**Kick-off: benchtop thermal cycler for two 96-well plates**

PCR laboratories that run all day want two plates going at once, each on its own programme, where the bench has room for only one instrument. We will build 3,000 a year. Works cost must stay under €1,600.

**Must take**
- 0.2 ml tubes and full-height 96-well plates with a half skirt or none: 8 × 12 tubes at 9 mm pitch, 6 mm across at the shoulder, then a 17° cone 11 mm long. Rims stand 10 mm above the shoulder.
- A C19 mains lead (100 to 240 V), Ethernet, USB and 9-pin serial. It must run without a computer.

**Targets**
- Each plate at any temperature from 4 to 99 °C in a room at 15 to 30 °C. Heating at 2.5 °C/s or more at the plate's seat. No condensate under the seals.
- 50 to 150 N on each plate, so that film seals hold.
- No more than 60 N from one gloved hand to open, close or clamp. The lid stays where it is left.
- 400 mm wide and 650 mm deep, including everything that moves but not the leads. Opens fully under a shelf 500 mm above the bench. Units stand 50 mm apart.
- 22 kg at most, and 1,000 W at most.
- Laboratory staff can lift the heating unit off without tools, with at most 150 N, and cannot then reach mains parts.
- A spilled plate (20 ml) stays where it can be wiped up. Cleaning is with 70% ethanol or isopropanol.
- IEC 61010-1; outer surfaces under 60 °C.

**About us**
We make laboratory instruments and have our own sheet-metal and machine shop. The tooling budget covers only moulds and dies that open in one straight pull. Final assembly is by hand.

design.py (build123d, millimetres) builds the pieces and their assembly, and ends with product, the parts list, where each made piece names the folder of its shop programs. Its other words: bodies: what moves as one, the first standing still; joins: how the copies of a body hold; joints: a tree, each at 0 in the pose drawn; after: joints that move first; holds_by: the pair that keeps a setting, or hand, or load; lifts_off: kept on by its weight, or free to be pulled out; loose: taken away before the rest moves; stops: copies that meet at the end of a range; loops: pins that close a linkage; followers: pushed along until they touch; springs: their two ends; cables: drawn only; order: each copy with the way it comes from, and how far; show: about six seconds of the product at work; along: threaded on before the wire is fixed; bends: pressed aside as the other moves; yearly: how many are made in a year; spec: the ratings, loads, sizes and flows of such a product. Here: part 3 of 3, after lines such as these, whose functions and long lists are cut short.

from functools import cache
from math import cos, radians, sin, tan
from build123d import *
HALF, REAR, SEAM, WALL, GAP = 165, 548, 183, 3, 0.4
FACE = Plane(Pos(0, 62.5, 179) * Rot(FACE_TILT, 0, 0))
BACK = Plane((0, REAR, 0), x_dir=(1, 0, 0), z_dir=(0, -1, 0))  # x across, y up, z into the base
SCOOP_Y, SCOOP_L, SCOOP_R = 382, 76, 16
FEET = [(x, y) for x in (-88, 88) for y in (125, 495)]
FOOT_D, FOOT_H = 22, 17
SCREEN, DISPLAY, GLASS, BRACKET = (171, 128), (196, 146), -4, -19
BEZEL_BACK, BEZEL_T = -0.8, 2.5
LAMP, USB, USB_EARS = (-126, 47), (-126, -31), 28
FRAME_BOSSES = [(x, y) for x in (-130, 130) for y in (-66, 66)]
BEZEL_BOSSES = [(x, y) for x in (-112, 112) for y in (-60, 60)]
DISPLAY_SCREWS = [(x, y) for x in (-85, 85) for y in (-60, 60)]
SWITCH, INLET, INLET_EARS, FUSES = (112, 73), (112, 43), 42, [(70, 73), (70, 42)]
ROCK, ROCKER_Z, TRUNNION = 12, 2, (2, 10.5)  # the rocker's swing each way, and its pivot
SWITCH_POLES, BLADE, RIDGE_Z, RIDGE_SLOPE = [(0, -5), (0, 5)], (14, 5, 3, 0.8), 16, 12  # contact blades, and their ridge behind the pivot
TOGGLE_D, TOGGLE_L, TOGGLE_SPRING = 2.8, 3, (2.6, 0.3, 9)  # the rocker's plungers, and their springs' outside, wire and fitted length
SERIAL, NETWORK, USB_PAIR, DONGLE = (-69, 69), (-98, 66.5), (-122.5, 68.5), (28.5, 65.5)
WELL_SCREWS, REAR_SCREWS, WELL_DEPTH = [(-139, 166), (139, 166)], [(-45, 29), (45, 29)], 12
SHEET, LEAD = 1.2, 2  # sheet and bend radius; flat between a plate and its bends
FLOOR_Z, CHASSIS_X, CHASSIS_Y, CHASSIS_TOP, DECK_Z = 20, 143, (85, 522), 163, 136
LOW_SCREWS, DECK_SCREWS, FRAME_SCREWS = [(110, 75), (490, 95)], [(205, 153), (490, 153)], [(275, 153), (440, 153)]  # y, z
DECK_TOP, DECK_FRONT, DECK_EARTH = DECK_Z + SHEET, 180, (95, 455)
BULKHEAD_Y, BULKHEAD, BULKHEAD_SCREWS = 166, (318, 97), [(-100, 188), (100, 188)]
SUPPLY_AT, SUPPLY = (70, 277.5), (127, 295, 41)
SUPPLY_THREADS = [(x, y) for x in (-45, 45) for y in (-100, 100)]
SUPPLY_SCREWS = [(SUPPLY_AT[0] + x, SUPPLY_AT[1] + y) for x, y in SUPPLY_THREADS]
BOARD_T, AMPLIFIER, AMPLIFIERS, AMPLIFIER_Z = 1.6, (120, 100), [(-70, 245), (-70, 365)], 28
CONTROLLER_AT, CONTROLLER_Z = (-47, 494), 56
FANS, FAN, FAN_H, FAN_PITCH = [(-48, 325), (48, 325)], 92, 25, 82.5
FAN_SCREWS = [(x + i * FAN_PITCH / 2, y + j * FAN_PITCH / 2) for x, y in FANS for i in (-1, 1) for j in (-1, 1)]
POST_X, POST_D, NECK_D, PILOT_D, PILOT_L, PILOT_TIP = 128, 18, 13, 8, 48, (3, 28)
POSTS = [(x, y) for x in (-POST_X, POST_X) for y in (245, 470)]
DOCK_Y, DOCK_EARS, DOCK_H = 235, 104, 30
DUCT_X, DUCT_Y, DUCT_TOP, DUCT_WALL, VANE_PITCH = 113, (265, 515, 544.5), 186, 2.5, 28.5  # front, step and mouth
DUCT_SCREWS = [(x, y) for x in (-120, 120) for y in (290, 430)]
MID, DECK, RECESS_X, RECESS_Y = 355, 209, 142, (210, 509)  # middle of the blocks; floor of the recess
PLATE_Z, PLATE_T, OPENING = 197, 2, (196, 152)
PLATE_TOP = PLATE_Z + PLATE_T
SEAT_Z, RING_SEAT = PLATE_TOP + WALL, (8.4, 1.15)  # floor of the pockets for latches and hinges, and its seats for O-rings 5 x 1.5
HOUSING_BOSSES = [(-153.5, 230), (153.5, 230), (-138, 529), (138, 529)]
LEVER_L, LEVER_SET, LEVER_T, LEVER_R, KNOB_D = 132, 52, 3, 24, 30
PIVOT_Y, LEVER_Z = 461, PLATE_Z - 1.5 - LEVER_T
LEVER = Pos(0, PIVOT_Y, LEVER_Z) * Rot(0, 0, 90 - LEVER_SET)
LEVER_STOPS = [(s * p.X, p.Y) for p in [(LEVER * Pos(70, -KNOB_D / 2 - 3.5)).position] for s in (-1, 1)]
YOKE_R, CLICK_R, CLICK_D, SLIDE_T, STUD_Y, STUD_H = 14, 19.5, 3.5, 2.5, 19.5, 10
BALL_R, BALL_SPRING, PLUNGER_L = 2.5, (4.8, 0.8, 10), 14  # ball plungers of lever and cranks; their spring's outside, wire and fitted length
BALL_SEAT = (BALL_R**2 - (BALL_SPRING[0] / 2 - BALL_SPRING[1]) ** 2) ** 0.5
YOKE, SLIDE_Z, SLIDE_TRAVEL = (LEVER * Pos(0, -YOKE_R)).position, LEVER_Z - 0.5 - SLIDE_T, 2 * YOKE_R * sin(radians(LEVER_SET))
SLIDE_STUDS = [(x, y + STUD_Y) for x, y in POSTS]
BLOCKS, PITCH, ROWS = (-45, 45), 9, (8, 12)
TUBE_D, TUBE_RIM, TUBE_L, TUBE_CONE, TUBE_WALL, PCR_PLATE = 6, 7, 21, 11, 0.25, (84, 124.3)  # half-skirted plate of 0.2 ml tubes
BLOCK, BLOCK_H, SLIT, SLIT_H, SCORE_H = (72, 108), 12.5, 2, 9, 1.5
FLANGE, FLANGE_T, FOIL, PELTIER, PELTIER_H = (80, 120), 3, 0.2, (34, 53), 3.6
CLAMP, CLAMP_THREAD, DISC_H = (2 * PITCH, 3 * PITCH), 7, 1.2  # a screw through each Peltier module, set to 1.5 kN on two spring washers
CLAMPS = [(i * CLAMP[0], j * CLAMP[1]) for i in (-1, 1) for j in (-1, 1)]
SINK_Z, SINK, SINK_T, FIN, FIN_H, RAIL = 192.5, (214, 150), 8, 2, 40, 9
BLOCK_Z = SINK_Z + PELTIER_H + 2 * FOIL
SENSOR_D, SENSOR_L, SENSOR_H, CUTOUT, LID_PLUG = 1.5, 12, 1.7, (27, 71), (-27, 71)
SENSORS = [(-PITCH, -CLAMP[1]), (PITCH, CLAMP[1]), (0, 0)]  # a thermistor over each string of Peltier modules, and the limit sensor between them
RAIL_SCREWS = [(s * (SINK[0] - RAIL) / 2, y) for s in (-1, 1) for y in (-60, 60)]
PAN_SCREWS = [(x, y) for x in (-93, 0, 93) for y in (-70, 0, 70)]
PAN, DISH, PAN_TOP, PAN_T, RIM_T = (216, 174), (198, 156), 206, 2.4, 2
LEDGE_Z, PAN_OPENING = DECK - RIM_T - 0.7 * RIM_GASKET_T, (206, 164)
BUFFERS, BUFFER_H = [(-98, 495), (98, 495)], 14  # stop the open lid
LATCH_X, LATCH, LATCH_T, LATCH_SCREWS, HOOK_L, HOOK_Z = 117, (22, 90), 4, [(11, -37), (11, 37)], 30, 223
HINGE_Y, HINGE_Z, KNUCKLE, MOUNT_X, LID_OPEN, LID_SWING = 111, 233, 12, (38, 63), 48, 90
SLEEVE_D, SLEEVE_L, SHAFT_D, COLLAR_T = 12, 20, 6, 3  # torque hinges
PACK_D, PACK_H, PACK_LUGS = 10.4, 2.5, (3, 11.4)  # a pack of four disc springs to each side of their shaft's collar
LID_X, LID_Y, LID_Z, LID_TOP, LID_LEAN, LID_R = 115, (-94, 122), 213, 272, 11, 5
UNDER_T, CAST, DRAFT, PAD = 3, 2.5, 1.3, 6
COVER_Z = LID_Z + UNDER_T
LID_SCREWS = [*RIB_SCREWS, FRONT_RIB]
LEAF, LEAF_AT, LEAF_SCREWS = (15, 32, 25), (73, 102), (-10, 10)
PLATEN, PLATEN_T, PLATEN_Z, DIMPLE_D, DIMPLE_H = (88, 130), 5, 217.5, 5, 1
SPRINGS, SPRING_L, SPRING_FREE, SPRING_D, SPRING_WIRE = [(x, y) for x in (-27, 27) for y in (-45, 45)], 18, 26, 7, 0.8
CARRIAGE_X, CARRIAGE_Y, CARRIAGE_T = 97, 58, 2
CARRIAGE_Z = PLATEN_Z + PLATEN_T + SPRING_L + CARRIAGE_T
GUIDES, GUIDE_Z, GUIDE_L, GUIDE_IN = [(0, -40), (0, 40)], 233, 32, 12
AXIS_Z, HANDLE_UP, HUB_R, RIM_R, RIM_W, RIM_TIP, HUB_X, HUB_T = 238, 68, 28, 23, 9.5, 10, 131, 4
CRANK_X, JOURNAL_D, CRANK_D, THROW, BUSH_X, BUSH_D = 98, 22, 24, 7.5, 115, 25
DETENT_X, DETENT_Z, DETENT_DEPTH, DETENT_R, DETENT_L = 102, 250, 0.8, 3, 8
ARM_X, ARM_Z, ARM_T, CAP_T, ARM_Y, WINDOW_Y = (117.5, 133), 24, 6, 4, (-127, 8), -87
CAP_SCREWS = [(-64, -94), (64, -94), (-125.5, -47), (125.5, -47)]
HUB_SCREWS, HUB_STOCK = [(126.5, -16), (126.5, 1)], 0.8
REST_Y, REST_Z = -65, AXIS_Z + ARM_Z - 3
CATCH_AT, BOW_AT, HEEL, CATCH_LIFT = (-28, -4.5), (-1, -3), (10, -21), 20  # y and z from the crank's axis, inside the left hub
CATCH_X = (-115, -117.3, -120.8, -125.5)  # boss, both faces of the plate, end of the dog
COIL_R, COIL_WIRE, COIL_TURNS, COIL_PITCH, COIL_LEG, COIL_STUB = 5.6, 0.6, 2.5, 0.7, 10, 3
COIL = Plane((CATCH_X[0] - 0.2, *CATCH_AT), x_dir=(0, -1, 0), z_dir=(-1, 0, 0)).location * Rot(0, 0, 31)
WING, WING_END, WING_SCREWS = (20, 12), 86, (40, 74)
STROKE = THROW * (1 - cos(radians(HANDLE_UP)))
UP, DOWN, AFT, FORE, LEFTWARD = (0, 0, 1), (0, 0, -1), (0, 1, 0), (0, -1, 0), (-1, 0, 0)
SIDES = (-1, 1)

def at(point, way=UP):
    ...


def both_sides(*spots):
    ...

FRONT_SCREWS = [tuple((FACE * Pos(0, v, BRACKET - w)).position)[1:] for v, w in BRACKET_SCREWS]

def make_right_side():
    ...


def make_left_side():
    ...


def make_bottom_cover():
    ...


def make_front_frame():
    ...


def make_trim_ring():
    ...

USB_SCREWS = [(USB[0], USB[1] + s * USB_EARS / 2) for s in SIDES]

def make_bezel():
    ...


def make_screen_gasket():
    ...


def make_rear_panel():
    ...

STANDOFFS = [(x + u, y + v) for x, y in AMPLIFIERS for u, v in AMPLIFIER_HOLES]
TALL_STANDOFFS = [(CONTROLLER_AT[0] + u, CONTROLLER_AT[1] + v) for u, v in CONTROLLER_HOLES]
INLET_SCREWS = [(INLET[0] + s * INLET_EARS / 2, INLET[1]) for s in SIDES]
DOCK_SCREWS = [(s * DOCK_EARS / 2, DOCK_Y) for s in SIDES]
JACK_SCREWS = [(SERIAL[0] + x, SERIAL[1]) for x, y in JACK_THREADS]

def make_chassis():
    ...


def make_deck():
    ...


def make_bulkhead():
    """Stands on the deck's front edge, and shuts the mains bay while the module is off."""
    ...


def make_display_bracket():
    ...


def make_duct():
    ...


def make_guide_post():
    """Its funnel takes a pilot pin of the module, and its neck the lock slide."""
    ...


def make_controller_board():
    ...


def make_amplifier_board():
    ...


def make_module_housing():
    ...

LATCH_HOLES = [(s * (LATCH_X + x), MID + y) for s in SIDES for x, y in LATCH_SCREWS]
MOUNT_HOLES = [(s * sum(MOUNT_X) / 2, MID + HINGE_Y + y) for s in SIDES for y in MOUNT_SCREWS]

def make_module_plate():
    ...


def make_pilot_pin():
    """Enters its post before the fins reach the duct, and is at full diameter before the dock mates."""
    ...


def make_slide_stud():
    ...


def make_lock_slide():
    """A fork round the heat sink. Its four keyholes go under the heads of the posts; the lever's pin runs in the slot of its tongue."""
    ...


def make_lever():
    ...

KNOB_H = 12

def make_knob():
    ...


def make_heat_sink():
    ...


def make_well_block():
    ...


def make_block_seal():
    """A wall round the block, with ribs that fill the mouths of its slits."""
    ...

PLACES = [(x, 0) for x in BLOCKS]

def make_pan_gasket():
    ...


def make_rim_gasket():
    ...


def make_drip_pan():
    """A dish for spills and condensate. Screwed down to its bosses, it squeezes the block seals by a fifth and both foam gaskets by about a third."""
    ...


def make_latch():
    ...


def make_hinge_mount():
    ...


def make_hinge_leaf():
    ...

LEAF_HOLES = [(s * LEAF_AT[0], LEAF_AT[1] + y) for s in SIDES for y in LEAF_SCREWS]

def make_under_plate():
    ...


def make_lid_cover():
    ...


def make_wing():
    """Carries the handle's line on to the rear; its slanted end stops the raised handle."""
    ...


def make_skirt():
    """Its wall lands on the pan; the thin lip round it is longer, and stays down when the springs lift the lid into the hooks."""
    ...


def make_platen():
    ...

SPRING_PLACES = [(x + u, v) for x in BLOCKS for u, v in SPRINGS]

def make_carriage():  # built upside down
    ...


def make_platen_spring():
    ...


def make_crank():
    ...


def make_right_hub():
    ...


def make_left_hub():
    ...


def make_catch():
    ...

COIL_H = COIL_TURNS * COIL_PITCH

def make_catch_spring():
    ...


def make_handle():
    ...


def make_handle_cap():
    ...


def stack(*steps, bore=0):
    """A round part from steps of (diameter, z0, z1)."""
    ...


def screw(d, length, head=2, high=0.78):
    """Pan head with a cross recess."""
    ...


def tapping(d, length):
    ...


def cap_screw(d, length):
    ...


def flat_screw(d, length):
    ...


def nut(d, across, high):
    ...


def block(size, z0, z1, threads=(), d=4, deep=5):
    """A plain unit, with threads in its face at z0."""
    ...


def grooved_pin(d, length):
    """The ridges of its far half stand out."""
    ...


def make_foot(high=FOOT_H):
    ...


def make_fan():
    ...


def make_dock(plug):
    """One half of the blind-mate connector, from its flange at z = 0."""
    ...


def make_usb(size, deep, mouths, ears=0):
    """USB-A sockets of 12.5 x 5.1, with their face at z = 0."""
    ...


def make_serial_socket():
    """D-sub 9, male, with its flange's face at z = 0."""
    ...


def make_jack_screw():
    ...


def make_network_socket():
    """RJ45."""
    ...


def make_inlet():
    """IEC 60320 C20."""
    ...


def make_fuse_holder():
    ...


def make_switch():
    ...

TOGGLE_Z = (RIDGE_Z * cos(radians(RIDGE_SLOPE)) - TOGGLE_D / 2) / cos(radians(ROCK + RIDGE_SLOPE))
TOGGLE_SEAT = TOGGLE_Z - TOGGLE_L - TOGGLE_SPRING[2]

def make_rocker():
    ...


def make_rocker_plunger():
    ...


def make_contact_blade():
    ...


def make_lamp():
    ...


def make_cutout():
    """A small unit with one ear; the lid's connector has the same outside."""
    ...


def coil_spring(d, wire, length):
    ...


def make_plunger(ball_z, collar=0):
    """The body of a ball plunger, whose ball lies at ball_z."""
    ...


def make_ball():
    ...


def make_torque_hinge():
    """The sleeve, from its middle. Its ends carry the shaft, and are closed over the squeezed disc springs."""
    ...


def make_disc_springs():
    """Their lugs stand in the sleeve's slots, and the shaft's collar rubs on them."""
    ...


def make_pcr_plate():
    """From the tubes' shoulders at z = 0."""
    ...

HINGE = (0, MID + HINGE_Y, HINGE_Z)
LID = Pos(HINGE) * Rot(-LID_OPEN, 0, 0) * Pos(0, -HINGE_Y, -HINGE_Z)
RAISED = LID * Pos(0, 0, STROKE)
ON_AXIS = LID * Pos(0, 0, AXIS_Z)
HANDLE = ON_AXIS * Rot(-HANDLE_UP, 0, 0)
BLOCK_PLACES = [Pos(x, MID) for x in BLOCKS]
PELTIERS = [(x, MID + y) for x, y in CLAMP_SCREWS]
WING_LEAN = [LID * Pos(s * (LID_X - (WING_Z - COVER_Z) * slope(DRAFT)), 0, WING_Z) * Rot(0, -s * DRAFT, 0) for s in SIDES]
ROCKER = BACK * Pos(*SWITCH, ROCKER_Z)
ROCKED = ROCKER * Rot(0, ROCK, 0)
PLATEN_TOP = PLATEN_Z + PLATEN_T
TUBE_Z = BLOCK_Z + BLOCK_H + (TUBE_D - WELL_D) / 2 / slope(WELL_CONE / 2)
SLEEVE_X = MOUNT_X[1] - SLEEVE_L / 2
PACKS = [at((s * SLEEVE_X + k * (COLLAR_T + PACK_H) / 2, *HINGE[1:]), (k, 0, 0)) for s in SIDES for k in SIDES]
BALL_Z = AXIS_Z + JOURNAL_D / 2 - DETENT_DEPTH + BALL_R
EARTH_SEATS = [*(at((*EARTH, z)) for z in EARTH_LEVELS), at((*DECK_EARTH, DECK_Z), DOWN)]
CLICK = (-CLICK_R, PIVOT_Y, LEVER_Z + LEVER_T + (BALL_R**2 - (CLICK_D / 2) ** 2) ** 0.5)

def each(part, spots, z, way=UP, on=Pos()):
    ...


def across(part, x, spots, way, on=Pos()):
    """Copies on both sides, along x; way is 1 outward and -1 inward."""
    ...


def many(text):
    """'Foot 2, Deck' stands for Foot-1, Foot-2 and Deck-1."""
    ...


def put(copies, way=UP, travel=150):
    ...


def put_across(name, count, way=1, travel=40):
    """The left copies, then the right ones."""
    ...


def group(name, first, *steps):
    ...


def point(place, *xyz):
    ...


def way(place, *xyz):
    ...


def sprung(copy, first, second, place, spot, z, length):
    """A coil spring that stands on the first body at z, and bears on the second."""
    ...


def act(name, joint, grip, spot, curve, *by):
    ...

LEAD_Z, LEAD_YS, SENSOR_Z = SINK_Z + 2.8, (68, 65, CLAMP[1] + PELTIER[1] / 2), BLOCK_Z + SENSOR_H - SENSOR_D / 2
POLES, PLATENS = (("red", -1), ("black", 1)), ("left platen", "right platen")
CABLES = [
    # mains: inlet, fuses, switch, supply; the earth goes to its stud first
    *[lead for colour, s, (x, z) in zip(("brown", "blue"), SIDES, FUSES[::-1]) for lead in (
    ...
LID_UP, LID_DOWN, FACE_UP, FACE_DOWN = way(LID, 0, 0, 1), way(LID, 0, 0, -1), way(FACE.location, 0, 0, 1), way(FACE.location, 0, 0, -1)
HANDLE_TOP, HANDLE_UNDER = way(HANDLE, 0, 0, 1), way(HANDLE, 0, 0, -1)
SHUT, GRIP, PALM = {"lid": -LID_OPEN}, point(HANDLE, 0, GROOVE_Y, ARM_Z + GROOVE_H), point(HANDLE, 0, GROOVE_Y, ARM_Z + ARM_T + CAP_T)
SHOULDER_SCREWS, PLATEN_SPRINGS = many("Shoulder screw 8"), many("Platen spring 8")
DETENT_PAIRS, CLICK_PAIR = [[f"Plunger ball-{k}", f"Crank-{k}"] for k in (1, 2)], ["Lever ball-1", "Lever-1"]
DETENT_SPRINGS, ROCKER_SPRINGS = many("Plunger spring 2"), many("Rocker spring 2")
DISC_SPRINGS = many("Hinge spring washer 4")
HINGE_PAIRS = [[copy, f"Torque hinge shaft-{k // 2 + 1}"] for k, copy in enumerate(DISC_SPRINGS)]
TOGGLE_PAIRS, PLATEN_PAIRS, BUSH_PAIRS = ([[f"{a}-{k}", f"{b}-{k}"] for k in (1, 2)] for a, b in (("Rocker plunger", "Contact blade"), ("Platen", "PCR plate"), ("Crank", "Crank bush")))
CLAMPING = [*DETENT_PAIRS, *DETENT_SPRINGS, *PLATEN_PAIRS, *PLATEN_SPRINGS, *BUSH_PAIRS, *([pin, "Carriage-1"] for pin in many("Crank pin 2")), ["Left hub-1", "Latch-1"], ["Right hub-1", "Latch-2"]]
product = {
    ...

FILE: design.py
    "joints": [
        {"name": "switch", "type": "hinge", "on": "base", "moves": "rocker", "at": point(ROCKER, 0, 0, 0), "axis": DOWN, "range": [0, 2 * ROCK], "holds_by": TOGGLE_PAIRS[0]},
        *[{"name": f"toggle {k}", "type": "slide", "on": "rocker", "moves": f"toggle {k}", "at": point(ROCKED, *spot, TOGGLE_Z), "axis": way(ROCKED, 0, 0, -1), "range": [0, 1.2]} for k, spot in zip((1, 2), SWITCH_POLES)],
        {"name": "module", "type": "slide", "on": "base", "moves": "module", "at": [0, MID, PLATE_Z], "axis": UP, "range": [0, 120], "lifts_off": True, "after": {"lever": 2 * LEVER_SET}},
        {"name": "lever", "type": "hinge", "on": "module", "moves": "lever", "at": [0, PIVOT_Y, LEVER_Z], "axis": UP, "range": [0, 2 * LEVER_SET], "holds_by": CLICK_PAIR},
        {"name": "slide", "type": "slide", "on": "module", "moves": "slide", "at": [0, MID, SLIDE_Z], "axis": AFT, "range": [0, round(SLIDE_TRAVEL, 2)]},
        {"name": "lever ball", "type": "slide", "on": "module", "moves": "lever ball", "at": CLICK, "axis": UP, "range": [0, 0.8]},
        {"name": "lid", "type": "hinge", "on": "module", "moves": "lid", "at": HINGE, "axis": LEFTWARD, "range": [-LID_OPEN, LID_SWING - LID_OPEN], "holds_by": HINGE_PAIRS[0]},  # both hinges hold
        {"name": "handle", "type": "hinge", "on": "lid", "moves": "handle", "at": point(HANDLE, 0, 0, 0), "axis": LEFTWARD, "range": [-HANDLE_UP, 0], "after": SHUT, "holds_by": DETENT_PAIRS[1]},  # both cranks have detents; while the lid is open the catch holds it up
        {"name": "catch", "type": "hinge", "on": "lid", "moves": "catch", "at": point(ON_AXIS, CATCH_X[1], *CATCH_AT), "axis": (1, 0, 0), "range": [0, CATCH_LIFT]},
        {"name": "carriage", "type": "slide", "on": "lid", "moves": "carriage", "at": point(RAISED, 0, 0, CARRIAGE_Z), "axis": LID_UP, "range": [-STROKE, 0]},
        *[{"name": name, "type": "slide", "on": "carriage", "moves": name, "at": point(RAISED, x, 0, PLATEN_TOP), "axis": LID_UP, "range": [0, round(GUIDE_Z - PLATEN_TOP - STROKE, 1)]} for x, name in zip(BLOCKS, PLATENS)],  # up to the guide pins; further once the carriage is down
        *[{"name": f"ball {k}", "type": "slide", "on": "lid", "moves": f"ball {k}", "at": point(LID, s * DETENT_X, 0, DETENT_Z), "axis": LID_UP, "range": [0, DETENT_DEPTH + 0.1]} for k, s in zip((1, 2), SIDES)],
        *[{"name": f"plate {k}", "type": "slide", "on": "module", "moves": f"plate {k}", "at": [x, MID, TUBE_Z], "axis": UP, "range": [0, 300], "loose": True, "after": {"lid": LID_SWING - LID_OPEN}} for k, x in zip((1, 2), BLOCKS)],  # lifted out, clear of the lid's swing
    ],
    "stops": [
        {"joint": "lever", "at": 0, "between": ["Lever-1", "Stop screw-2"]},
        {"joint": "lever", "at": 2 * LEVER_SET, "between": ["Lever-1", "Stop screw-1"]},
        {"joint": "lid", "at": -LID_OPEN, "between": ["Skirt-1", "Drip pan-1"]},
        {"joint": "lid", "at": LID_SWING - LID_OPEN, "between": ["Lid cover-1", "Lid buffer-1"]},
        {"joint": "handle", "at": 0, "between": ["Handle cap-1", "Wing-2"]},
        {"joint": "handle", "at": -HANDLE_UP, "between": ["Handle-1", "Rest pin-2"]},
        {"joint": "catch", "at": 0, "between": ["Catch-1", "Crank-1"]},
    ],
    "loops": [{"type": "slot", "between": ["carriage", "handle"], "at": point(HANDLE, CARRIAGE_X, 0, -THROW), "axis": LEFTWARD, "along": way(LID, 0, 1, 0)},
              {"type": "slot", "between": ["slide", "lever"], "at": point(LEVER, 0, -YOKE_R, -2), "axis": UP, "along": (1, 0, 0)}],
    "followers": [*({"joint": name, "between": pair, "toward": -1} for name, pair in zip(("ball 1", "ball 2", "toggle 1", "toggle 2", *PLATENS), DETENT_PAIRS + TOGGLE_PAIRS + PLATEN_PAIRS)),
                  {"joint": "lever ball", "between": CLICK_PAIR, "toward": -1}, {"joint": "catch", "between": ["Catch-1", "Latch-1", "Left hub-1"], "toward": -1}],
    "bends": [["Skirt-1", "Drip pan-1"]],
    "springs": [*({"copy": copy, "from": [PLATENS[k // 4], point(RAISED, *spot, PLATEN_TOP)], "to": ["carriage", point(RAISED, *spot, PLATEN_TOP + SPRING_L)]} for k, (copy, spot) in enumerate(zip(PLATEN_SPRINGS, SPRING_PLACES))),
                *(sprung(f"Plunger spring-{k}", f"ball {k}", "lid", LID, (s * DETENT_X, 0), BALL_Z + BALL_SEAT, BALL_SPRING[2]) for k, s in zip((1, 2), SIDES)),
                *(sprung(f"Rocker spring-{k}", "rocker", f"toggle {k}", ROCKED, spot, TOGGLE_SEAT, TOGGLE_SPRING[2]) for k, spot in zip((1, 2), SWITCH_POLES)),
                *(sprung(copy, "lid", "module", place, (0, 0), -PACK_H / 2, PACK_H) for copy, place in zip(DISC_SPRINGS, PACKS)),
                sprung("Lever spring-1", "lever ball", "module", Pos(CLICK), (0, 0), BALL_SEAT, BALL_SPRING[2]),
                {"copy": "Catch spring-1", "from": ["lid", point(ON_AXIS * COIL, COIL_R, COIL_LEG, -COIL_STUB)], "to": ["catch", point(ON_AXIS * COIL, -COIL_R, COIL_LEG, COIL_H + COIL_STUB)]}],
    "cables": CABLES,
    "order": [
        {"put": ["Chassis-1"]},
        put("Standoff 8, Tall standoff 6, Earth stud", DOWN, 50), *[put([f"Earth {name}-{k}"]) for k in (1, 2) for name in ("ring terminal", "washer", "nut")],
        put("Power supply"), put("Supply screw 4", DOWN, 20),
        put("Amplifier board 2"), put("Amplifier screw 8"),
        put("Serial socket", FORE, 30), put("Jack screw 2", AFT, 20),
        group("controller", "Controller board-1", put("Network socket, Rear USB socket, Dongle socket", UP, 30)),
        {"put": ["@controller"], "path": [[0, -12, 0], [0, 0, 150]]}, put("Controller screw 6"),
        put("Mains inlet, Fuse holder 2", AFT, 50), put("Inlet screw 2", AFT, 20), put("Mains switch, Rocker, Rocker plunger 2, Rocker spring 2, Contact blade 2", AFT, 40),
        {"put": ["Fuse nut-2"], "path": [[0, -40, 0], [0, 0, 150]]}, {"put": ["Fuse nut-1"], "path": [[0, -40, 0], [0, 0, 150]]},
        put("Bottom cover", DOWN), put("Foot 4", DOWN, 30), put("Foot screw 4", DOWN, 30),
        put("Left side", (-1, 0, 0), 80), put("Right side", (1, 0, 0), 80), *put_across("Side screw", 4, -1),
        group("front", "Front frame-1",
              put("Trim ring", FACE_UP, 20),
              group("bezel", "Bezel-1", put("Status lamp, Front USB socket, Screen gasket", FACE_DOWN, 40), put("Socket screw 2", FACE_DOWN, 30)),
              put("@bezel", FACE_UP, 40),
              group("display", "Display bracket-1", put("Touch display", FACE_UP, 20), put("Display screw 4", FACE_DOWN, 70)),
              put("@display", FACE_DOWN, 90), put("Front screw 8", FACE_DOWN, 70)),
        put("@front", FACE_UP), *put_across("Bracket screw", 4, -1),
        group("deck", "Deck-1", put(["Earth stud-2"], UP, 30), *[put([f"Earth {name}-3"], DOWN, 30) for name in ("ring terminal", "washer", "nut")],
              put("Fan 2", DOWN, 30), put("Fan screw 8", DOWN, 40), put("Guide post 4, Dock socket", UP, 60), put("Post screw 4", DOWN, 40), put("Dock socket screw 2", UP, 70)),
        put("@deck"), *put_across("Frame washer", 4, -1, 15), *put_across("Frame screw", 4, -1, 15), *put_across("Deck screw", 4, -1, 15),
        {"put": ["Bulkhead-1"], "path": [[0, 20, 0], [0, 0, 150]]}, put("Bulkhead screw 2"), put("Duct"), put("Duct screw 4"),
        put("Rear panel", AFT, 40), put("Rear screw 4", AFT, 30),
        group("module", "Module plate-1",
              put("Dock plug, Stop screw 2, Pivot washer, Pilot pin 4", DOWN, 50), put("Pilot screw 4", UP, 20), put("Dock plug screw 2, Thrust washer", DOWN, 50), put("Lever plunger, Lever spring, Lever ball", DOWN, 20),
              group("lever", "Lever-1", put("Knob, Yoke pin", DOWN, 20), put("Knob screw", UP, 20)),
              put("@lever", DOWN, 50), put("Wave washer", DOWN, 50), put("Pivot screw", DOWN, 50),
              group("slide", "Lock slide-1", {"put": many("Slide stud 4"), "path": [[0, round(-STUD_Y - SLIDE_TRAVEL, 2), 0], [0, 0, 20]]}),
              put("@slide", DOWN, 60), put("Stud screw 4", UP, 20),
              group("stack", "Heat sink-1", put("Thermal cut-out, Lid connector", UP, 20), put("Cut-out screw, Connector screw", UP, 20),
                    put("Pan gasket"), put("Graphite foil 2"), put("Peltier module 8"), put(["Graphite foil-3", "Graphite foil-4"]),
                    *[step for k in (1, 2) for step in (
                        group(f"block {k}", f"Well block-{k}", put([f"Block sensor-{2 * k - 1}", f"Block sensor-{2 * k}", f"Limit sensor-{k}"], DOWN, 10), put([f"Block seal-{k}"], UP, 20)), put(f"@block {k}"))],
                    put("Clamp washer 8", DOWN, 50), put(many("Clamp washer 16")[8:], DOWN, 50), put("Clamp screw 8", DOWN, 70)),
              put("@stack", DOWN, 70), put("Sink screw 4", UP, 20),  # the stack is wired to the dock plug before the housing covers it
              group("housing", "Module housing-1", put("Housing insert 4", DOWN, 30)),
              put("@housing", UP, 80), put("Housing screw 4", DOWN, 70), put("Lid buffer 2, Rim gasket, Seat O-ring 8"), put("Buffer screw 2, Latch 2"), put("Latch screw 4"),
              group("lid", "Lid cover-1",
                    *put_across("Wing", 2), *put_across("Wing screw", 4, -1), *put_across("Rest pin", 2), *put_across("Crank bush", 2),
                    put("Catch pin", LEFTWARD, 30), put("Catch spring", LEFTWARD, 30), put("Catch", LEFTWARD, 30),
                    put("Guide pin 2", LID_DOWN, 70), put("Ball plunger 2, Plunger spring 2, Plunger ball 2", LID_DOWN, 70),
                    group("carriage", "Carriage-1", put("Guide bush 2, Grommet 2, Shoulder screw 8", LID_UP, 40), put("Platen spring 8", LID_DOWN, 40),
                          *[step for k in (1, 2) for step in (group(f"platen {k}", f"Platen-{k}", put([f"Lid heater-{k}"], LID_UP, 10)), put(f"@platen {k}", LID_DOWN, 30))]),
                    put("@carriage", LID_DOWN, 70),
                    *[step for k, s in zip((1, 2), SIDES) for step in (group(f"crank {k}", f"Crank-{k}", put([f"Crank pin-{k}"], (-s, 0, 0), 20)), put(f"@crank {k}", (s, 0, 0), 50))],
                    group("handle", "Handle-1", put("Left hub, Right hub", HANDLE_UNDER, 20), put("Handle screw 4", HANDLE_TOP, 20), put("Handle cap", HANDLE_TOP, 20), put("Cap screw 4", HANDLE_UNDER, 60)),
                    put("@handle", way(HANDLE, 0, -1, 0)), *put_across("Hub pin", 2), *put_across("Hub screw", 2),
                    group("under plate", "Under plate-1", put("Skirt", LID_DOWN, 20),
                          *[step for k, s in zip((1, 2), SIDES) for step in (
                              group(f"hinge {k}", f"Hinge mount-{k}", put([f"Torque hinge-{k}", f"Torque hinge shaft-{k}", *DISC_SPRINGS[2 * k - 2 : 2 * k]], (s, 0, 0), 30), put([f"Hinge leaf-{k}"], (s, 0, 0), 30)), put(f"@hinge {k}", LID_UP, 60))],
                          put("Leaf screw 4", LID_DOWN, 30)),
                    put("@under plate", LID_DOWN, 70), put("Lid screw 7", LID_DOWN, 30)),
              put("@lid"), put("Mount screw 4", DOWN, 70),  # the lid's lead is plugged in before the pan goes on
              {"put": ["Drip pan-1"], "path": [[0, 0, 18], [0, -55, 0], [0, 0, 40], [0, -300, 0]]}, put("Pan screw 9", DOWN, 70)),
        put("@module"),  # it comes down with the lever at its free stop, and the lever is then thrown to lock
        {"put": many("PCR plate 2"), "path": [[0, 0, 15], [0, -55, 0], [0, 0, 40], [0, -300, 0]]},
    ],

    "show": [
        {"move": {"lid": -LID_OPEN}, "seconds": 1.2},
        {"move": {"handle": -HANDLE_UP}, "seconds": 1},
        {"light": True, "seconds": 1},
        {"move": {"handle": 0}, "seconds": 1},
        {"move": {"lid": LID_SWING - LID_OPEN}, "seconds": 1.5},
        {"move": {"lid": 0}, "seconds": 0.8},
    ],
    "spec": {
        "size": [2 * HALF, 565, None], "grams": 18750, "volts": 230, "watts": 850,
        "hot": {"Lid heater-1": 110, "Lid heater-2": 110, "Well block-1": 100, "Well block-2": 100},
        "mates": [["Well block-1", "tube 0.2 hole"], ["Well block-1", "pitch 9"]],
        "wetted": ["Well block-1", "Block seal-1", "Drip pan-1", "Platen-1"], "meets": ["water", "ethanol"], "range_c": [0, 105],  # by condensate and wiping only: the sample stays in its plate
        "work": [{"drive": "handle", "by": "hand", "out": "carriage", "travel": round(STROKE, 1), "newtons": 140}],
        "loads": [{"joint": "handle", "newtons": 60}, {"on": "Well block-1", "newtons": 70, "way": DOWN}, {"on": "Well block-2", "newtons": 70, "way": DOWN}],
        "acts": [
            act("key press", "switch", "Rocker-1", point(ROCKER, 9, 0, -5), [[0, 5], [ROCK - 2, 5], [ROCK, 1], [ROCK + 2, -2], [2 * ROCK - 1, -2], [2 * ROCK, 4]], *TOGGLE_PAIRS, *ROCKER_SPRINGS),
            act("lift the handle", "handle", "Handle-1", point(HANDLE, 0, ARM_Y[0] + 5, ARM_Z), [[-HANDLE_UP, 15], [-66, 19], [-58, 13], [-22, 6], [-20, 2], [-10, 2], [-2, -2], [0, 5]], *CLAMPING),
            act("raise the lid", "lid", "Handle-1", GRIP, [[-LID_OPEN, 44], [0, 37], [LID_SWING - LID_OPEN, 28]], *HINGE_PAIRS),
            act("seat a plate", "plate 1", "PCR plate-1", [BLOCKS[0], MID - PCR_PLATE[1] / 2, TUBE_Z + 6], [[15, 0], [0.5, 0.3], [0, 5]], "the taper of the plate's cones in the wells"),
            act("lower the lid", "lid", "Handle cap-1", PALM, [[LID_SWING - LID_OPEN, 28], [0, 20], [5 - LID_OPEN, 15], [-LID_OPEN, 35]], *HINGE_PAIRS),
            act("press the handle flat", "handle", "Handle cap-1", PALM, [[0, 0], [-2, 4], [-10, -1], [-19, -1], [-22, 13], [-37, 14], [-58, 12], [-66, 7], [-HANDLE_UP, 10]], *CLAMPING),
            act("free the module", "lever", "Knob-1", point(LEVER, LEVER_L, 0, -KNOB_H / 2), [[0, 6], [5, 2], [2 * LEVER_SET - 5, 2], [2 * LEVER_SET - 1, -1], [2 * LEVER_SET, 6]], CLICK_PAIR, "Lever spring-1", ["Wave washer-1", "Lever-1"]),
            act("lift", "module", "Module housing-1", [HALF - 3, SCOOP_Y, SEAM + 3], [[0, 105], [10, 105], [12, 75], [120, 75]], "the dock's contacts"),  # two hands, one in each scoop
        ],
    },
}

if __name__ == "__main__":
    m3x6, m3x8, m4x6, m4x8, m4x10, m4x12, m4x20, m4x30, m5x10 = (screw(*size) for size in ((3, 6), (3, 8), (4, 6), (4, 8), (4, 10), (4, 12), (4, 20), (4, 30), (5, 10)))
    flat_m3x10, flat_m4x10, flat_m4x12, flat_m5x12 = (flat_screw(*size) for size in ((3, 10), (4, 10), (4, 12), (5, 12)))
    side_screw, pin, sensor, toothed = tapping(4.2, 13), grooved_pin(4, 12), stack((SENSOR_D - 0.1, -SENSOR_L / 2, SENSOR_L / 2)), stack((8, 0, 0.5), bore=4.3)
    crank, latch, wing, platen, mount, leaf, discs = make_crank(), make_latch(), make_wing(), make_platen(), make_hinge_mount(), make_hinge_leaf(), make_disc_springs()
    well_block, seal, foil, amplifier = make_well_block(), make_block_seal(), block(BLOCK, 0, FOIL, CLAMPS, 5), make_amplifier_board()
    assembly = Compound(children=[
        Pos(0, 0, FLOOR_Z) * make_chassis(),  # Chassis-1
        make_bottom_cover(),  # Bottom cover-1
        make_left_side(),  # Left side-1
        make_right_side(),  # Right side-1
        *each(make_foot(), FEET, 0),  # Foot
        *each(m4x12, FEET, FOOT_H - 5, DOWN),  # Foot screw
        *across(side_screw, CHASSIS_X - SHEET, LOW_SCREWS, -1),  # Side screw
        *across(side_screw, CHASSIS_X - 2 * SHEET, FRONT_SCREWS, -1),  # Bracket screw
        *across(side_screw, CHASSIS_X - 2 * SHEET, DECK_SCREWS, -1),  # Deck screw
        *across(toothed, CHASSIS_X - 2 * SHEET, FRAME_SCREWS, -1),  # Frame washer
        *across(m4x6, CHASSIS_X - 2 * SHEET - 0.5, FRAME_SCREWS, -1),  # Frame screw
        Pos(*SUPPLY_AT, FLOOR_Z + SHEET) * block(SUPPLY[:2], 0, SUPPLY[2], SUPPLY_THREADS, 4, 6),  # Power supply-1
        *each(m4x6, SUPPLY_SCREWS, FLOOR_Z, DOWN),  # Supply screw
        *[seat * Pos(0, 0, -SHEET) * stack((4, 0, 12)) for seat in EARTH_SEATS[::2]],  # Earth stud
        *[seat * stack((9, 0, 0.8), bore=4.3) for seat in EARTH_SEATS],  # Earth ring terminal
        *[seat * Pos(0, 0, 0.8) * toothed for seat in EARTH_SEATS],  # Earth washer
        *[seat * Pos(0, 0, 1.3) * nut(4, 7, 3.2) for seat in EARTH_SEATS],  # Earth nut
        *each(stack((4.2, 0, AMPLIFIER_Z - FLOOR_Z), bore=3), STANDOFFS, FLOOR_Z),  # Standoff
        *each(stack((4.2, 0, CONTROLLER_Z - FLOOR_Z), bore=3), TALL_STANDOFFS, FLOOR_Z),  # Tall standoff
        *each(amplifier, AMPLIFIERS, AMPLIFIER_Z),  # Amplifier board
        *each(m3x6, STANDOFFS, AMPLIFIER_Z + BOARD_T),  # Amplifier screw
        Pos(*CONTROLLER_AT, CONTROLLER_Z) * make_controller_board(),  # Controller board-1
        *each(m3x6, TALL_STANDOFFS, CONTROLLER_Z + BOARD_T),  # Controller screw
        BACK * Pos(*SERIAL, WALL + SHEET) * make_serial_socket(),  # Serial socket-1
        *each(make_jack_screw(), JACK_SCREWS, WALL, DOWN, BACK),  # Jack screw
        BACK * Pos(*NETWORK) * make_network_socket(),  # Network socket-1
        BACK * Pos(*USB_PAIR, 0.5) * make_usb((16, 21.8), 18, [(0, -1), (0, 7.5)]),  # Rear USB socket-1
        BACK * Pos(*DONGLE, WELL_DEPTH - 2) * make_usb((7.5, 15.8), 20, [(0, 0)]),  # Dongle socket-1
        BACK * Pos(*INLET) * make_inlet(),  # Mains inlet-1
        *each(m3x6, INLET_SCREWS, 1, DOWN, BACK),  # Inlet screw
        *each(make_fuse_holder(), FUSES, 0, UP, BACK),  # Fuse holder
        *each(nut(12, 18, 6), FUSES, WALL + SHEET, UP, BACK),  # Fuse nut
        BACK * Pos(*SWITCH) * make_switch(),  # Mains switch-1
        ROCKED * make_rocker(),  # Rocker-1
        *each(make_rocker_plunger(), SWITCH_POLES, TOGGLE_Z, UP, ROCKED),  # Rocker plunger
        *each(coil_spring(*TOGGLE_SPRING), SWITCH_POLES, TOGGLE_SEAT, UP, ROCKED),  # Rocker spring
        *each(make_contact_blade(), SWITCH_POLES, RIDGE_Z, UP, ROCKER),  # Contact blade
        BACK * make_rear_panel(),  # Rear panel-1
        *each(m4x8, REAR_SCREWS, 0, DOWN, BACK),  # Rear screw
        *each(m4x8, WELL_SCREWS, WELL_DEPTH - 2.5, DOWN, BACK),  # Rear screw
        FACE * make_front_frame(),  # Front frame-1
        FACE * make_trim_ring(),  # Trim ring-1
        FACE * make_bezel(),  # Bezel-1
        FACE * Pos(0, 0, GLASS) * make_screen_gasket(),  # Screen gasket-1
        FACE * Pos(0, 0, BRACKET) * block(DISPLAY, 0, GLASS - BRACKET, DISPLAY_SCREWS, 3, 6),  # Touch display-1
        FACE * Pos(*LAMP, BEZEL_BACK) * make_lamp(),  # Status lamp-1
        FACE * Pos(*USB, BEZEL_BACK + BEZEL_T) * Rot(0, 180, 0) * make_usb((8, 16), 18, [(0, 0)], BEZEL_T + 8),  # Front USB socket-1
        *each(tapping(2.9, 9.5), USB_SCREWS, BEZEL_BACK - 10, DOWN, FACE),  # Socket screw
        FACE * Pos(0, 0, BRACKET) * Rot(0, 180, 0) * make_display_bracket(),  # Display bracket-1
        *each(m3x6, DISPLAY_SCREWS, BRACKET - SHEET, DOWN, FACE),  # Display screw
        *each(tapping(3.5, 9.5), FRAME_BOSSES + BEZEL_BOSSES, BRACKET - SHEET, DOWN, FACE),  # Front screw
        Pos(0, 0, DECK_Z) * make_deck(),  # Deck-1
        Plane((0, BULKHEAD_Y, DECK_TOP), x_dir=LEFTWARD, z_dir=AFT) * make_bulkhead(),  # Bulkhead-1
        *each(m4x6, BULKHEAD_SCREWS, DECK_TOP + SHEET),  # Bulkhead screw
        *each(make_fan(), FANS, DECK_Z - FAN_H),  # Fan
        *each(m4x30, FAN_SCREWS, DECK_Z - FAN_H, DOWN),  # Fan screw
        Pos(0, 0, DECK_TOP) * make_duct(),  # Duct-1
        *each(m4x6, DUCT_SCREWS, DECK_TOP + DUCT_WALL),  # Duct screw
        *each(make_guide_post(), POSTS, DECK_TOP),  # Guide post
        *each(m5x10, POSTS, DECK_Z, DOWN),  # Post screw
        Pos(0, DOCK_Y, DECK_TOP) * make_dock(False),  # Dock socket-1
        *each(m3x8, DOCK_SCREWS, DECK_TOP + 4),  # Dock socket screw
        Pos(0, 0, PLATE_Z) * make_module_plate(),  # Module plate-1
        Pos(0, DOCK_Y, PLATE_Z) * Rot(180, 0, 0) * make_dock(True),  # Dock plug-1
        *each(m3x8, DOCK_SCREWS, PLATE_Z - 4, DOWN),  # Dock plug screw
        make_module_housing(),  # Module housing-1
        *each(stack((5, 0, -8), bore=4), HOUSING_BOSSES, PLATE_TOP, DOWN),  # Housing insert
        *each(m4x10, HOUSING_BOSSES, PLATE_Z, DOWN),  # Housing screw
        *each(make_foot(BUFFER_H), BUFFERS, DECK + BUFFER_H, DOWN),  # Lid buffer
        *each(m4x20, BUFFERS, DECK + 5),  # Buffer screw
        LEVER * make_lever(),  # Lever-1
        LEVER * Pos(LEVER_L, 0, -KNOB_H) * make_knob(),  # Knob-1
        LEVER * Pos(LEVER_L, 0, LEVER_T) * flat_m3x10,  # Knob screw-1
        LEVER * Pos(0, -YOKE_R, LEVER_T - 8.2) * grooved_pin(4, 8),  # Yoke pin-1
        Pos(*CLICK[:2], PLATE_Z) * make_plunger(CLICK[2] - PLATE_Z, 1),  # Lever plunger-1
        Pos(CLICK) * make_ball(),  # Lever ball-1
        Pos(CLICK) * Pos(0, 0, BALL_SEAT) * coil_spring(*BALL_SPRING),  # Lever spring-1
        Pos(0, 0, SLIDE_Z) * make_lock_slide(),  # Lock slide-1
        *each(make_slide_stud(), SLIDE_STUDS, PLATE_Z - STUD_H),  # Slide stud
        *each(m4x8, SLIDE_STUDS, PLATE_TOP),  # Stud screw
        *each(make_pilot_pin(), POSTS, PLATE_Z - PILOT_L),  # Pilot pin
        *each(m4x8, POSTS, PLATE_TOP),  # Pilot screw
        Pos(0, PIVOT_Y, PLATE_Z - 1) * stack((5, 0, 6), (6, 0, -4), (10, -4, -8.5)),  # Pivot screw-1
        Pos(0, PIVOT_Y, PLATE_Z - 1) * stack((10, 0, 1), bore=5.3),  # Pivot washer-1
        Pos(0, PIVOT_Y, LEVER_Z + LEVER_T) * stack((30, 0, 1.5), bore=10.2),  # Thrust washer-1
        Pos(0, PIVOT_Y, LEVER_Z - 0.5) * stack((12, 0, 0.5), bore=6.4),  # Wave washer-1
        *each(cap_screw(4, 5), LEVER_STOPS, PLATE_Z, DOWN),  # Stop screw
        Pos(0, MID, SINK_Z) * make_heat_sink(),  # Heat sink-1
        *each(m4x8, RAIL_SCREWS, PLATE_TOP, UP, Pos(0, MID)),  # Sink screw
        Pos(0, MID) * Pos(*CUTOUT, SINK_Z) * make_cutout(),  # Thermal cut-out-1
        Pos(0, MID) * Pos(*CUTOUT, SINK_Z + 1) * m3x6,  # Cut-out screw-1
        Pos(0, MID) * Pos(*LID_PLUG, SINK_Z) * Rot(0, 0, 180) * make_cutout(),  # Lid connector-1
        Pos(0, MID) * Pos(*LID_PLUG, SINK_Z + 1) * m3x6,  # Connector screw-1
        *[place * Pos(0, 0, z) * foil for z in (SINK_Z, BLOCK_Z - FOIL) for place in BLOCK_PLACES],  # Graphite foil
        *each(block(PELTIER, 0, PELTIER_H, [(0, 0)], 5), PELTIERS, SINK_Z + FOIL),  # Peltier module
        *[place * Pos(0, 0, BLOCK_Z) * well_block for place in BLOCK_PLACES],  # Well block
        *each(stack((9, 0, DISC_H), bore=4.3), PELTIERS, SINK_Z - SINK_T, DOWN),  # Clamp washer
        *each(stack((9, 0, DISC_H), bore=4.3), PELTIERS, SINK_Z - SINK_T - DISC_H, DOWN),  # Clamp washer
        *each(cap_screw(4, 20), PELTIERS, SINK_Z - SINK_T - 2 * DISC_H, DOWN),  # Clamp screw
        *each(sensor, [(x + u, MID + v) for x in BLOCKS for u, v in SENSORS[:2]], SENSOR_Z, AFT),  # Block sensor
        *each(sensor, [(x + u, MID + v) for x in BLOCKS for u, v in SENSORS[2:]], SENSOR_Z, AFT),  # Limit sensor
        *[place * Pos(0, 0, BLOCK_Z + FLANGE_T) * seal for place in BLOCK_PLACES],  # Block seal
        Pos(0, MID, SINK_Z) * make_pan_gasket(),  # Pan gasket-1
        Pos(0, MID, LEDGE_Z) * make_rim_gasket(),  # Rim gasket-1
        Pos(0, MID, SINK_Z) * make_drip_pan(),  # Drip pan-1
        *each(tapping(3.5, 16), PAN_SCREWS, SINK_Z - SINK_T, DOWN, Pos(0, MID)),  # Pan screw
        *each(Torus(3.25, 0.75), LATCH_HOLES + MOUNT_HOLES, SEAT_Z - RING_SEAT[1] + 0.75),  # Seat O-ring
        *[Pos(0, MID, SEAT_Z) * Rot(0, 0, turn) * Pos(LATCH_X, 0) * latch for turn in (180, 0)],  # Latch
        *each(m4x12, LATCH_HOLES, SEAT_Z + LATCH_T),  # Latch screw
        *each(mount, both_sides((sum(MOUNT_X) / 2, MID + HINGE_Y)), SEAT_Z),  # Hinge mount
        *each(m4x12, MOUNT_HOLES, PLATE_Z, DOWN),  # Mount screw
        *across(make_torque_hinge(), SLEEVE_X, [HINGE[1:]], 1),  # Torque hinge
        *[place * discs for place in PACKS],  # Hinge spring washer
        *across(stack((SHAFT_D, -8, 27), (PACK_D, -COLLAR_T / 2, COLLAR_T / 2)), SLEEVE_X, [(HINGE_Y, HINGE_Z)], 1, LID),  # Torque hinge shaft
        *each(leaf, both_sides(LEAF_AT), COVER_Z, UP, LID),  # Hinge leaf
        LID * Pos(0, 0, LID_Z) * make_under_plate(),  # Under plate-1
        *each(flat_m4x10, LEAF_HOLES, LID_Z, DOWN, LID),  # Leaf screw
        *each(flat_m3x10, LID_SCREWS, LID_Z, DOWN, LID),  # Lid screw
        LID * Pos(0, 0, PAN_TOP) * make_skirt(),  # Skirt-1
        LID * Pos(0, 0, COVER_Z) * make_lid_cover(),  # Lid cover-1
        *[place * Pos(s * WING[0] / 2, 0) * wing for s, place in zip(SIDES, WING_LEAN)],  # Wing
        *[place * at((-s * CAST, y, -1.5), (-s, 0, 0)) * cap_screw(3, 8) for s, place in zip(SIDES, WING_LEAN) for y in WING_SCREWS],  # Wing screw
        *across(grooved_pin(6, 14), LID_X + 7, [(REST_Y, REST_Z)], -1, LID),  # Rest pin
        ON_AXIS * at((CATCH_X[2] - 0.2, *CATCH_AT), (1, 0, 0)) * grooved_pin(6, 14),  # Catch pin-1
        ON_AXIS * make_catch(),  # Catch-1
        ON_AXIS * COIL * make_catch_spring(),  # Catch spring-1
        *each(grooved_pin(8, GUIDE_L), GUIDES, GUIDE_Z, UP, LID),  # Guide pin
        *across(stack((BUSH_D, 0, -6.5), (30, 0, 1.5), bore=JOURNAL_D + 0.1), BUSH_X, [(0, AXIS_Z)], 1, LID),  # Crank bush
        *each(make_plunger(BALL_Z - DETENT_Z), both_sides((DETENT_X, 0)), DETENT_Z, UP, LID),  # Ball plunger
        *each(make_ball(), both_sides((DETENT_X, 0)), BALL_Z, UP, LID),  # Plunger ball
        *each(coil_spring(*BALL_SPRING), both_sides((DETENT_X, 0)), BALL_Z + BALL_SEAT, UP, LID),  # Plunger spring
        RAISED * Pos(0, 0, CARRIAGE_Z) * Rot(0, 180, 0) * make_carriage(),  # Carriage-1
        *each(stack((10, 0, -9), (15, 0, 1), (10.6, -CARRIAGE_T, -CARRIAGE_T - 1, 16), bore=8.1), GUIDES, CARRIAGE_Z, UP, RAISED),  # Guide bush
        *each(stack((18, 0, 1.5), (14, 0, -CARRIAGE_T), (18, -CARRIAGE_T, -CARRIAGE_T - 1.5), bore=10), PLACES, CARRIAGE_Z, UP, RAISED),  # Grommet
        *each(platen, PLACES, PLATEN_Z, UP, RAISED),  # Platen
        *each(block((44, 106), 0, 1.5), PLACES, PLATEN_TOP, UP, RAISED),  # Lid heater
        *each(make_platen_spring(), SPRING_PLACES, PLATEN_TOP, UP, RAISED),  # Platen spring
        *each(stack((3, 0, -4), (4, 0, 20), (6, 20, 23)), SPRING_PLACES, PLATEN_TOP, UP, RAISED),  # Shoulder screw
        *[HANDLE * Plane((s * CRANK_X, 0, 0), x_dir=DOWN, z_dir=(s, 0, 0)).location * crank for s in SIDES],  # Crank
        *across(pin, CRANK_X - 4, [(0, -THROW)], 1, HANDLE),  # Crank pin
        *across(pin, HUB_X + HUB_T, [(0, -THROW)], -1, HANDLE),  # Hub pin
        HANDLE * Pos(-HUB_X, 0) * make_left_hub(),  # Left hub-1
        HANDLE * Pos(HUB_X, 0) * make_right_hub(),  # Right hub-1
        *across(flat_m5x12, HUB_X + HUB_T, [(0, 0)], 1, HANDLE),  # Hub screw
        HANDLE * Pos(0, 0, ARM_Z) * make_handle(),  # Handle-1
        *each(flat_m4x12, both_sides(*HUB_SCREWS), ARM_Z + ARM_T, UP, HANDLE),  # Handle screw
        HANDLE * Pos(0, 0, ARM_Z + ARM_T) * make_handle_cap(),  # Handle cap-1
        *each(flat_m3x10, CAP_SCREWS, ARM_Z, DOWN, HANDLE),  # Cap screw
        *each(make_pcr_plate(), PLACES, TUBE_Z, UP, Pos(0, MID)),  # PCR plate
    ])
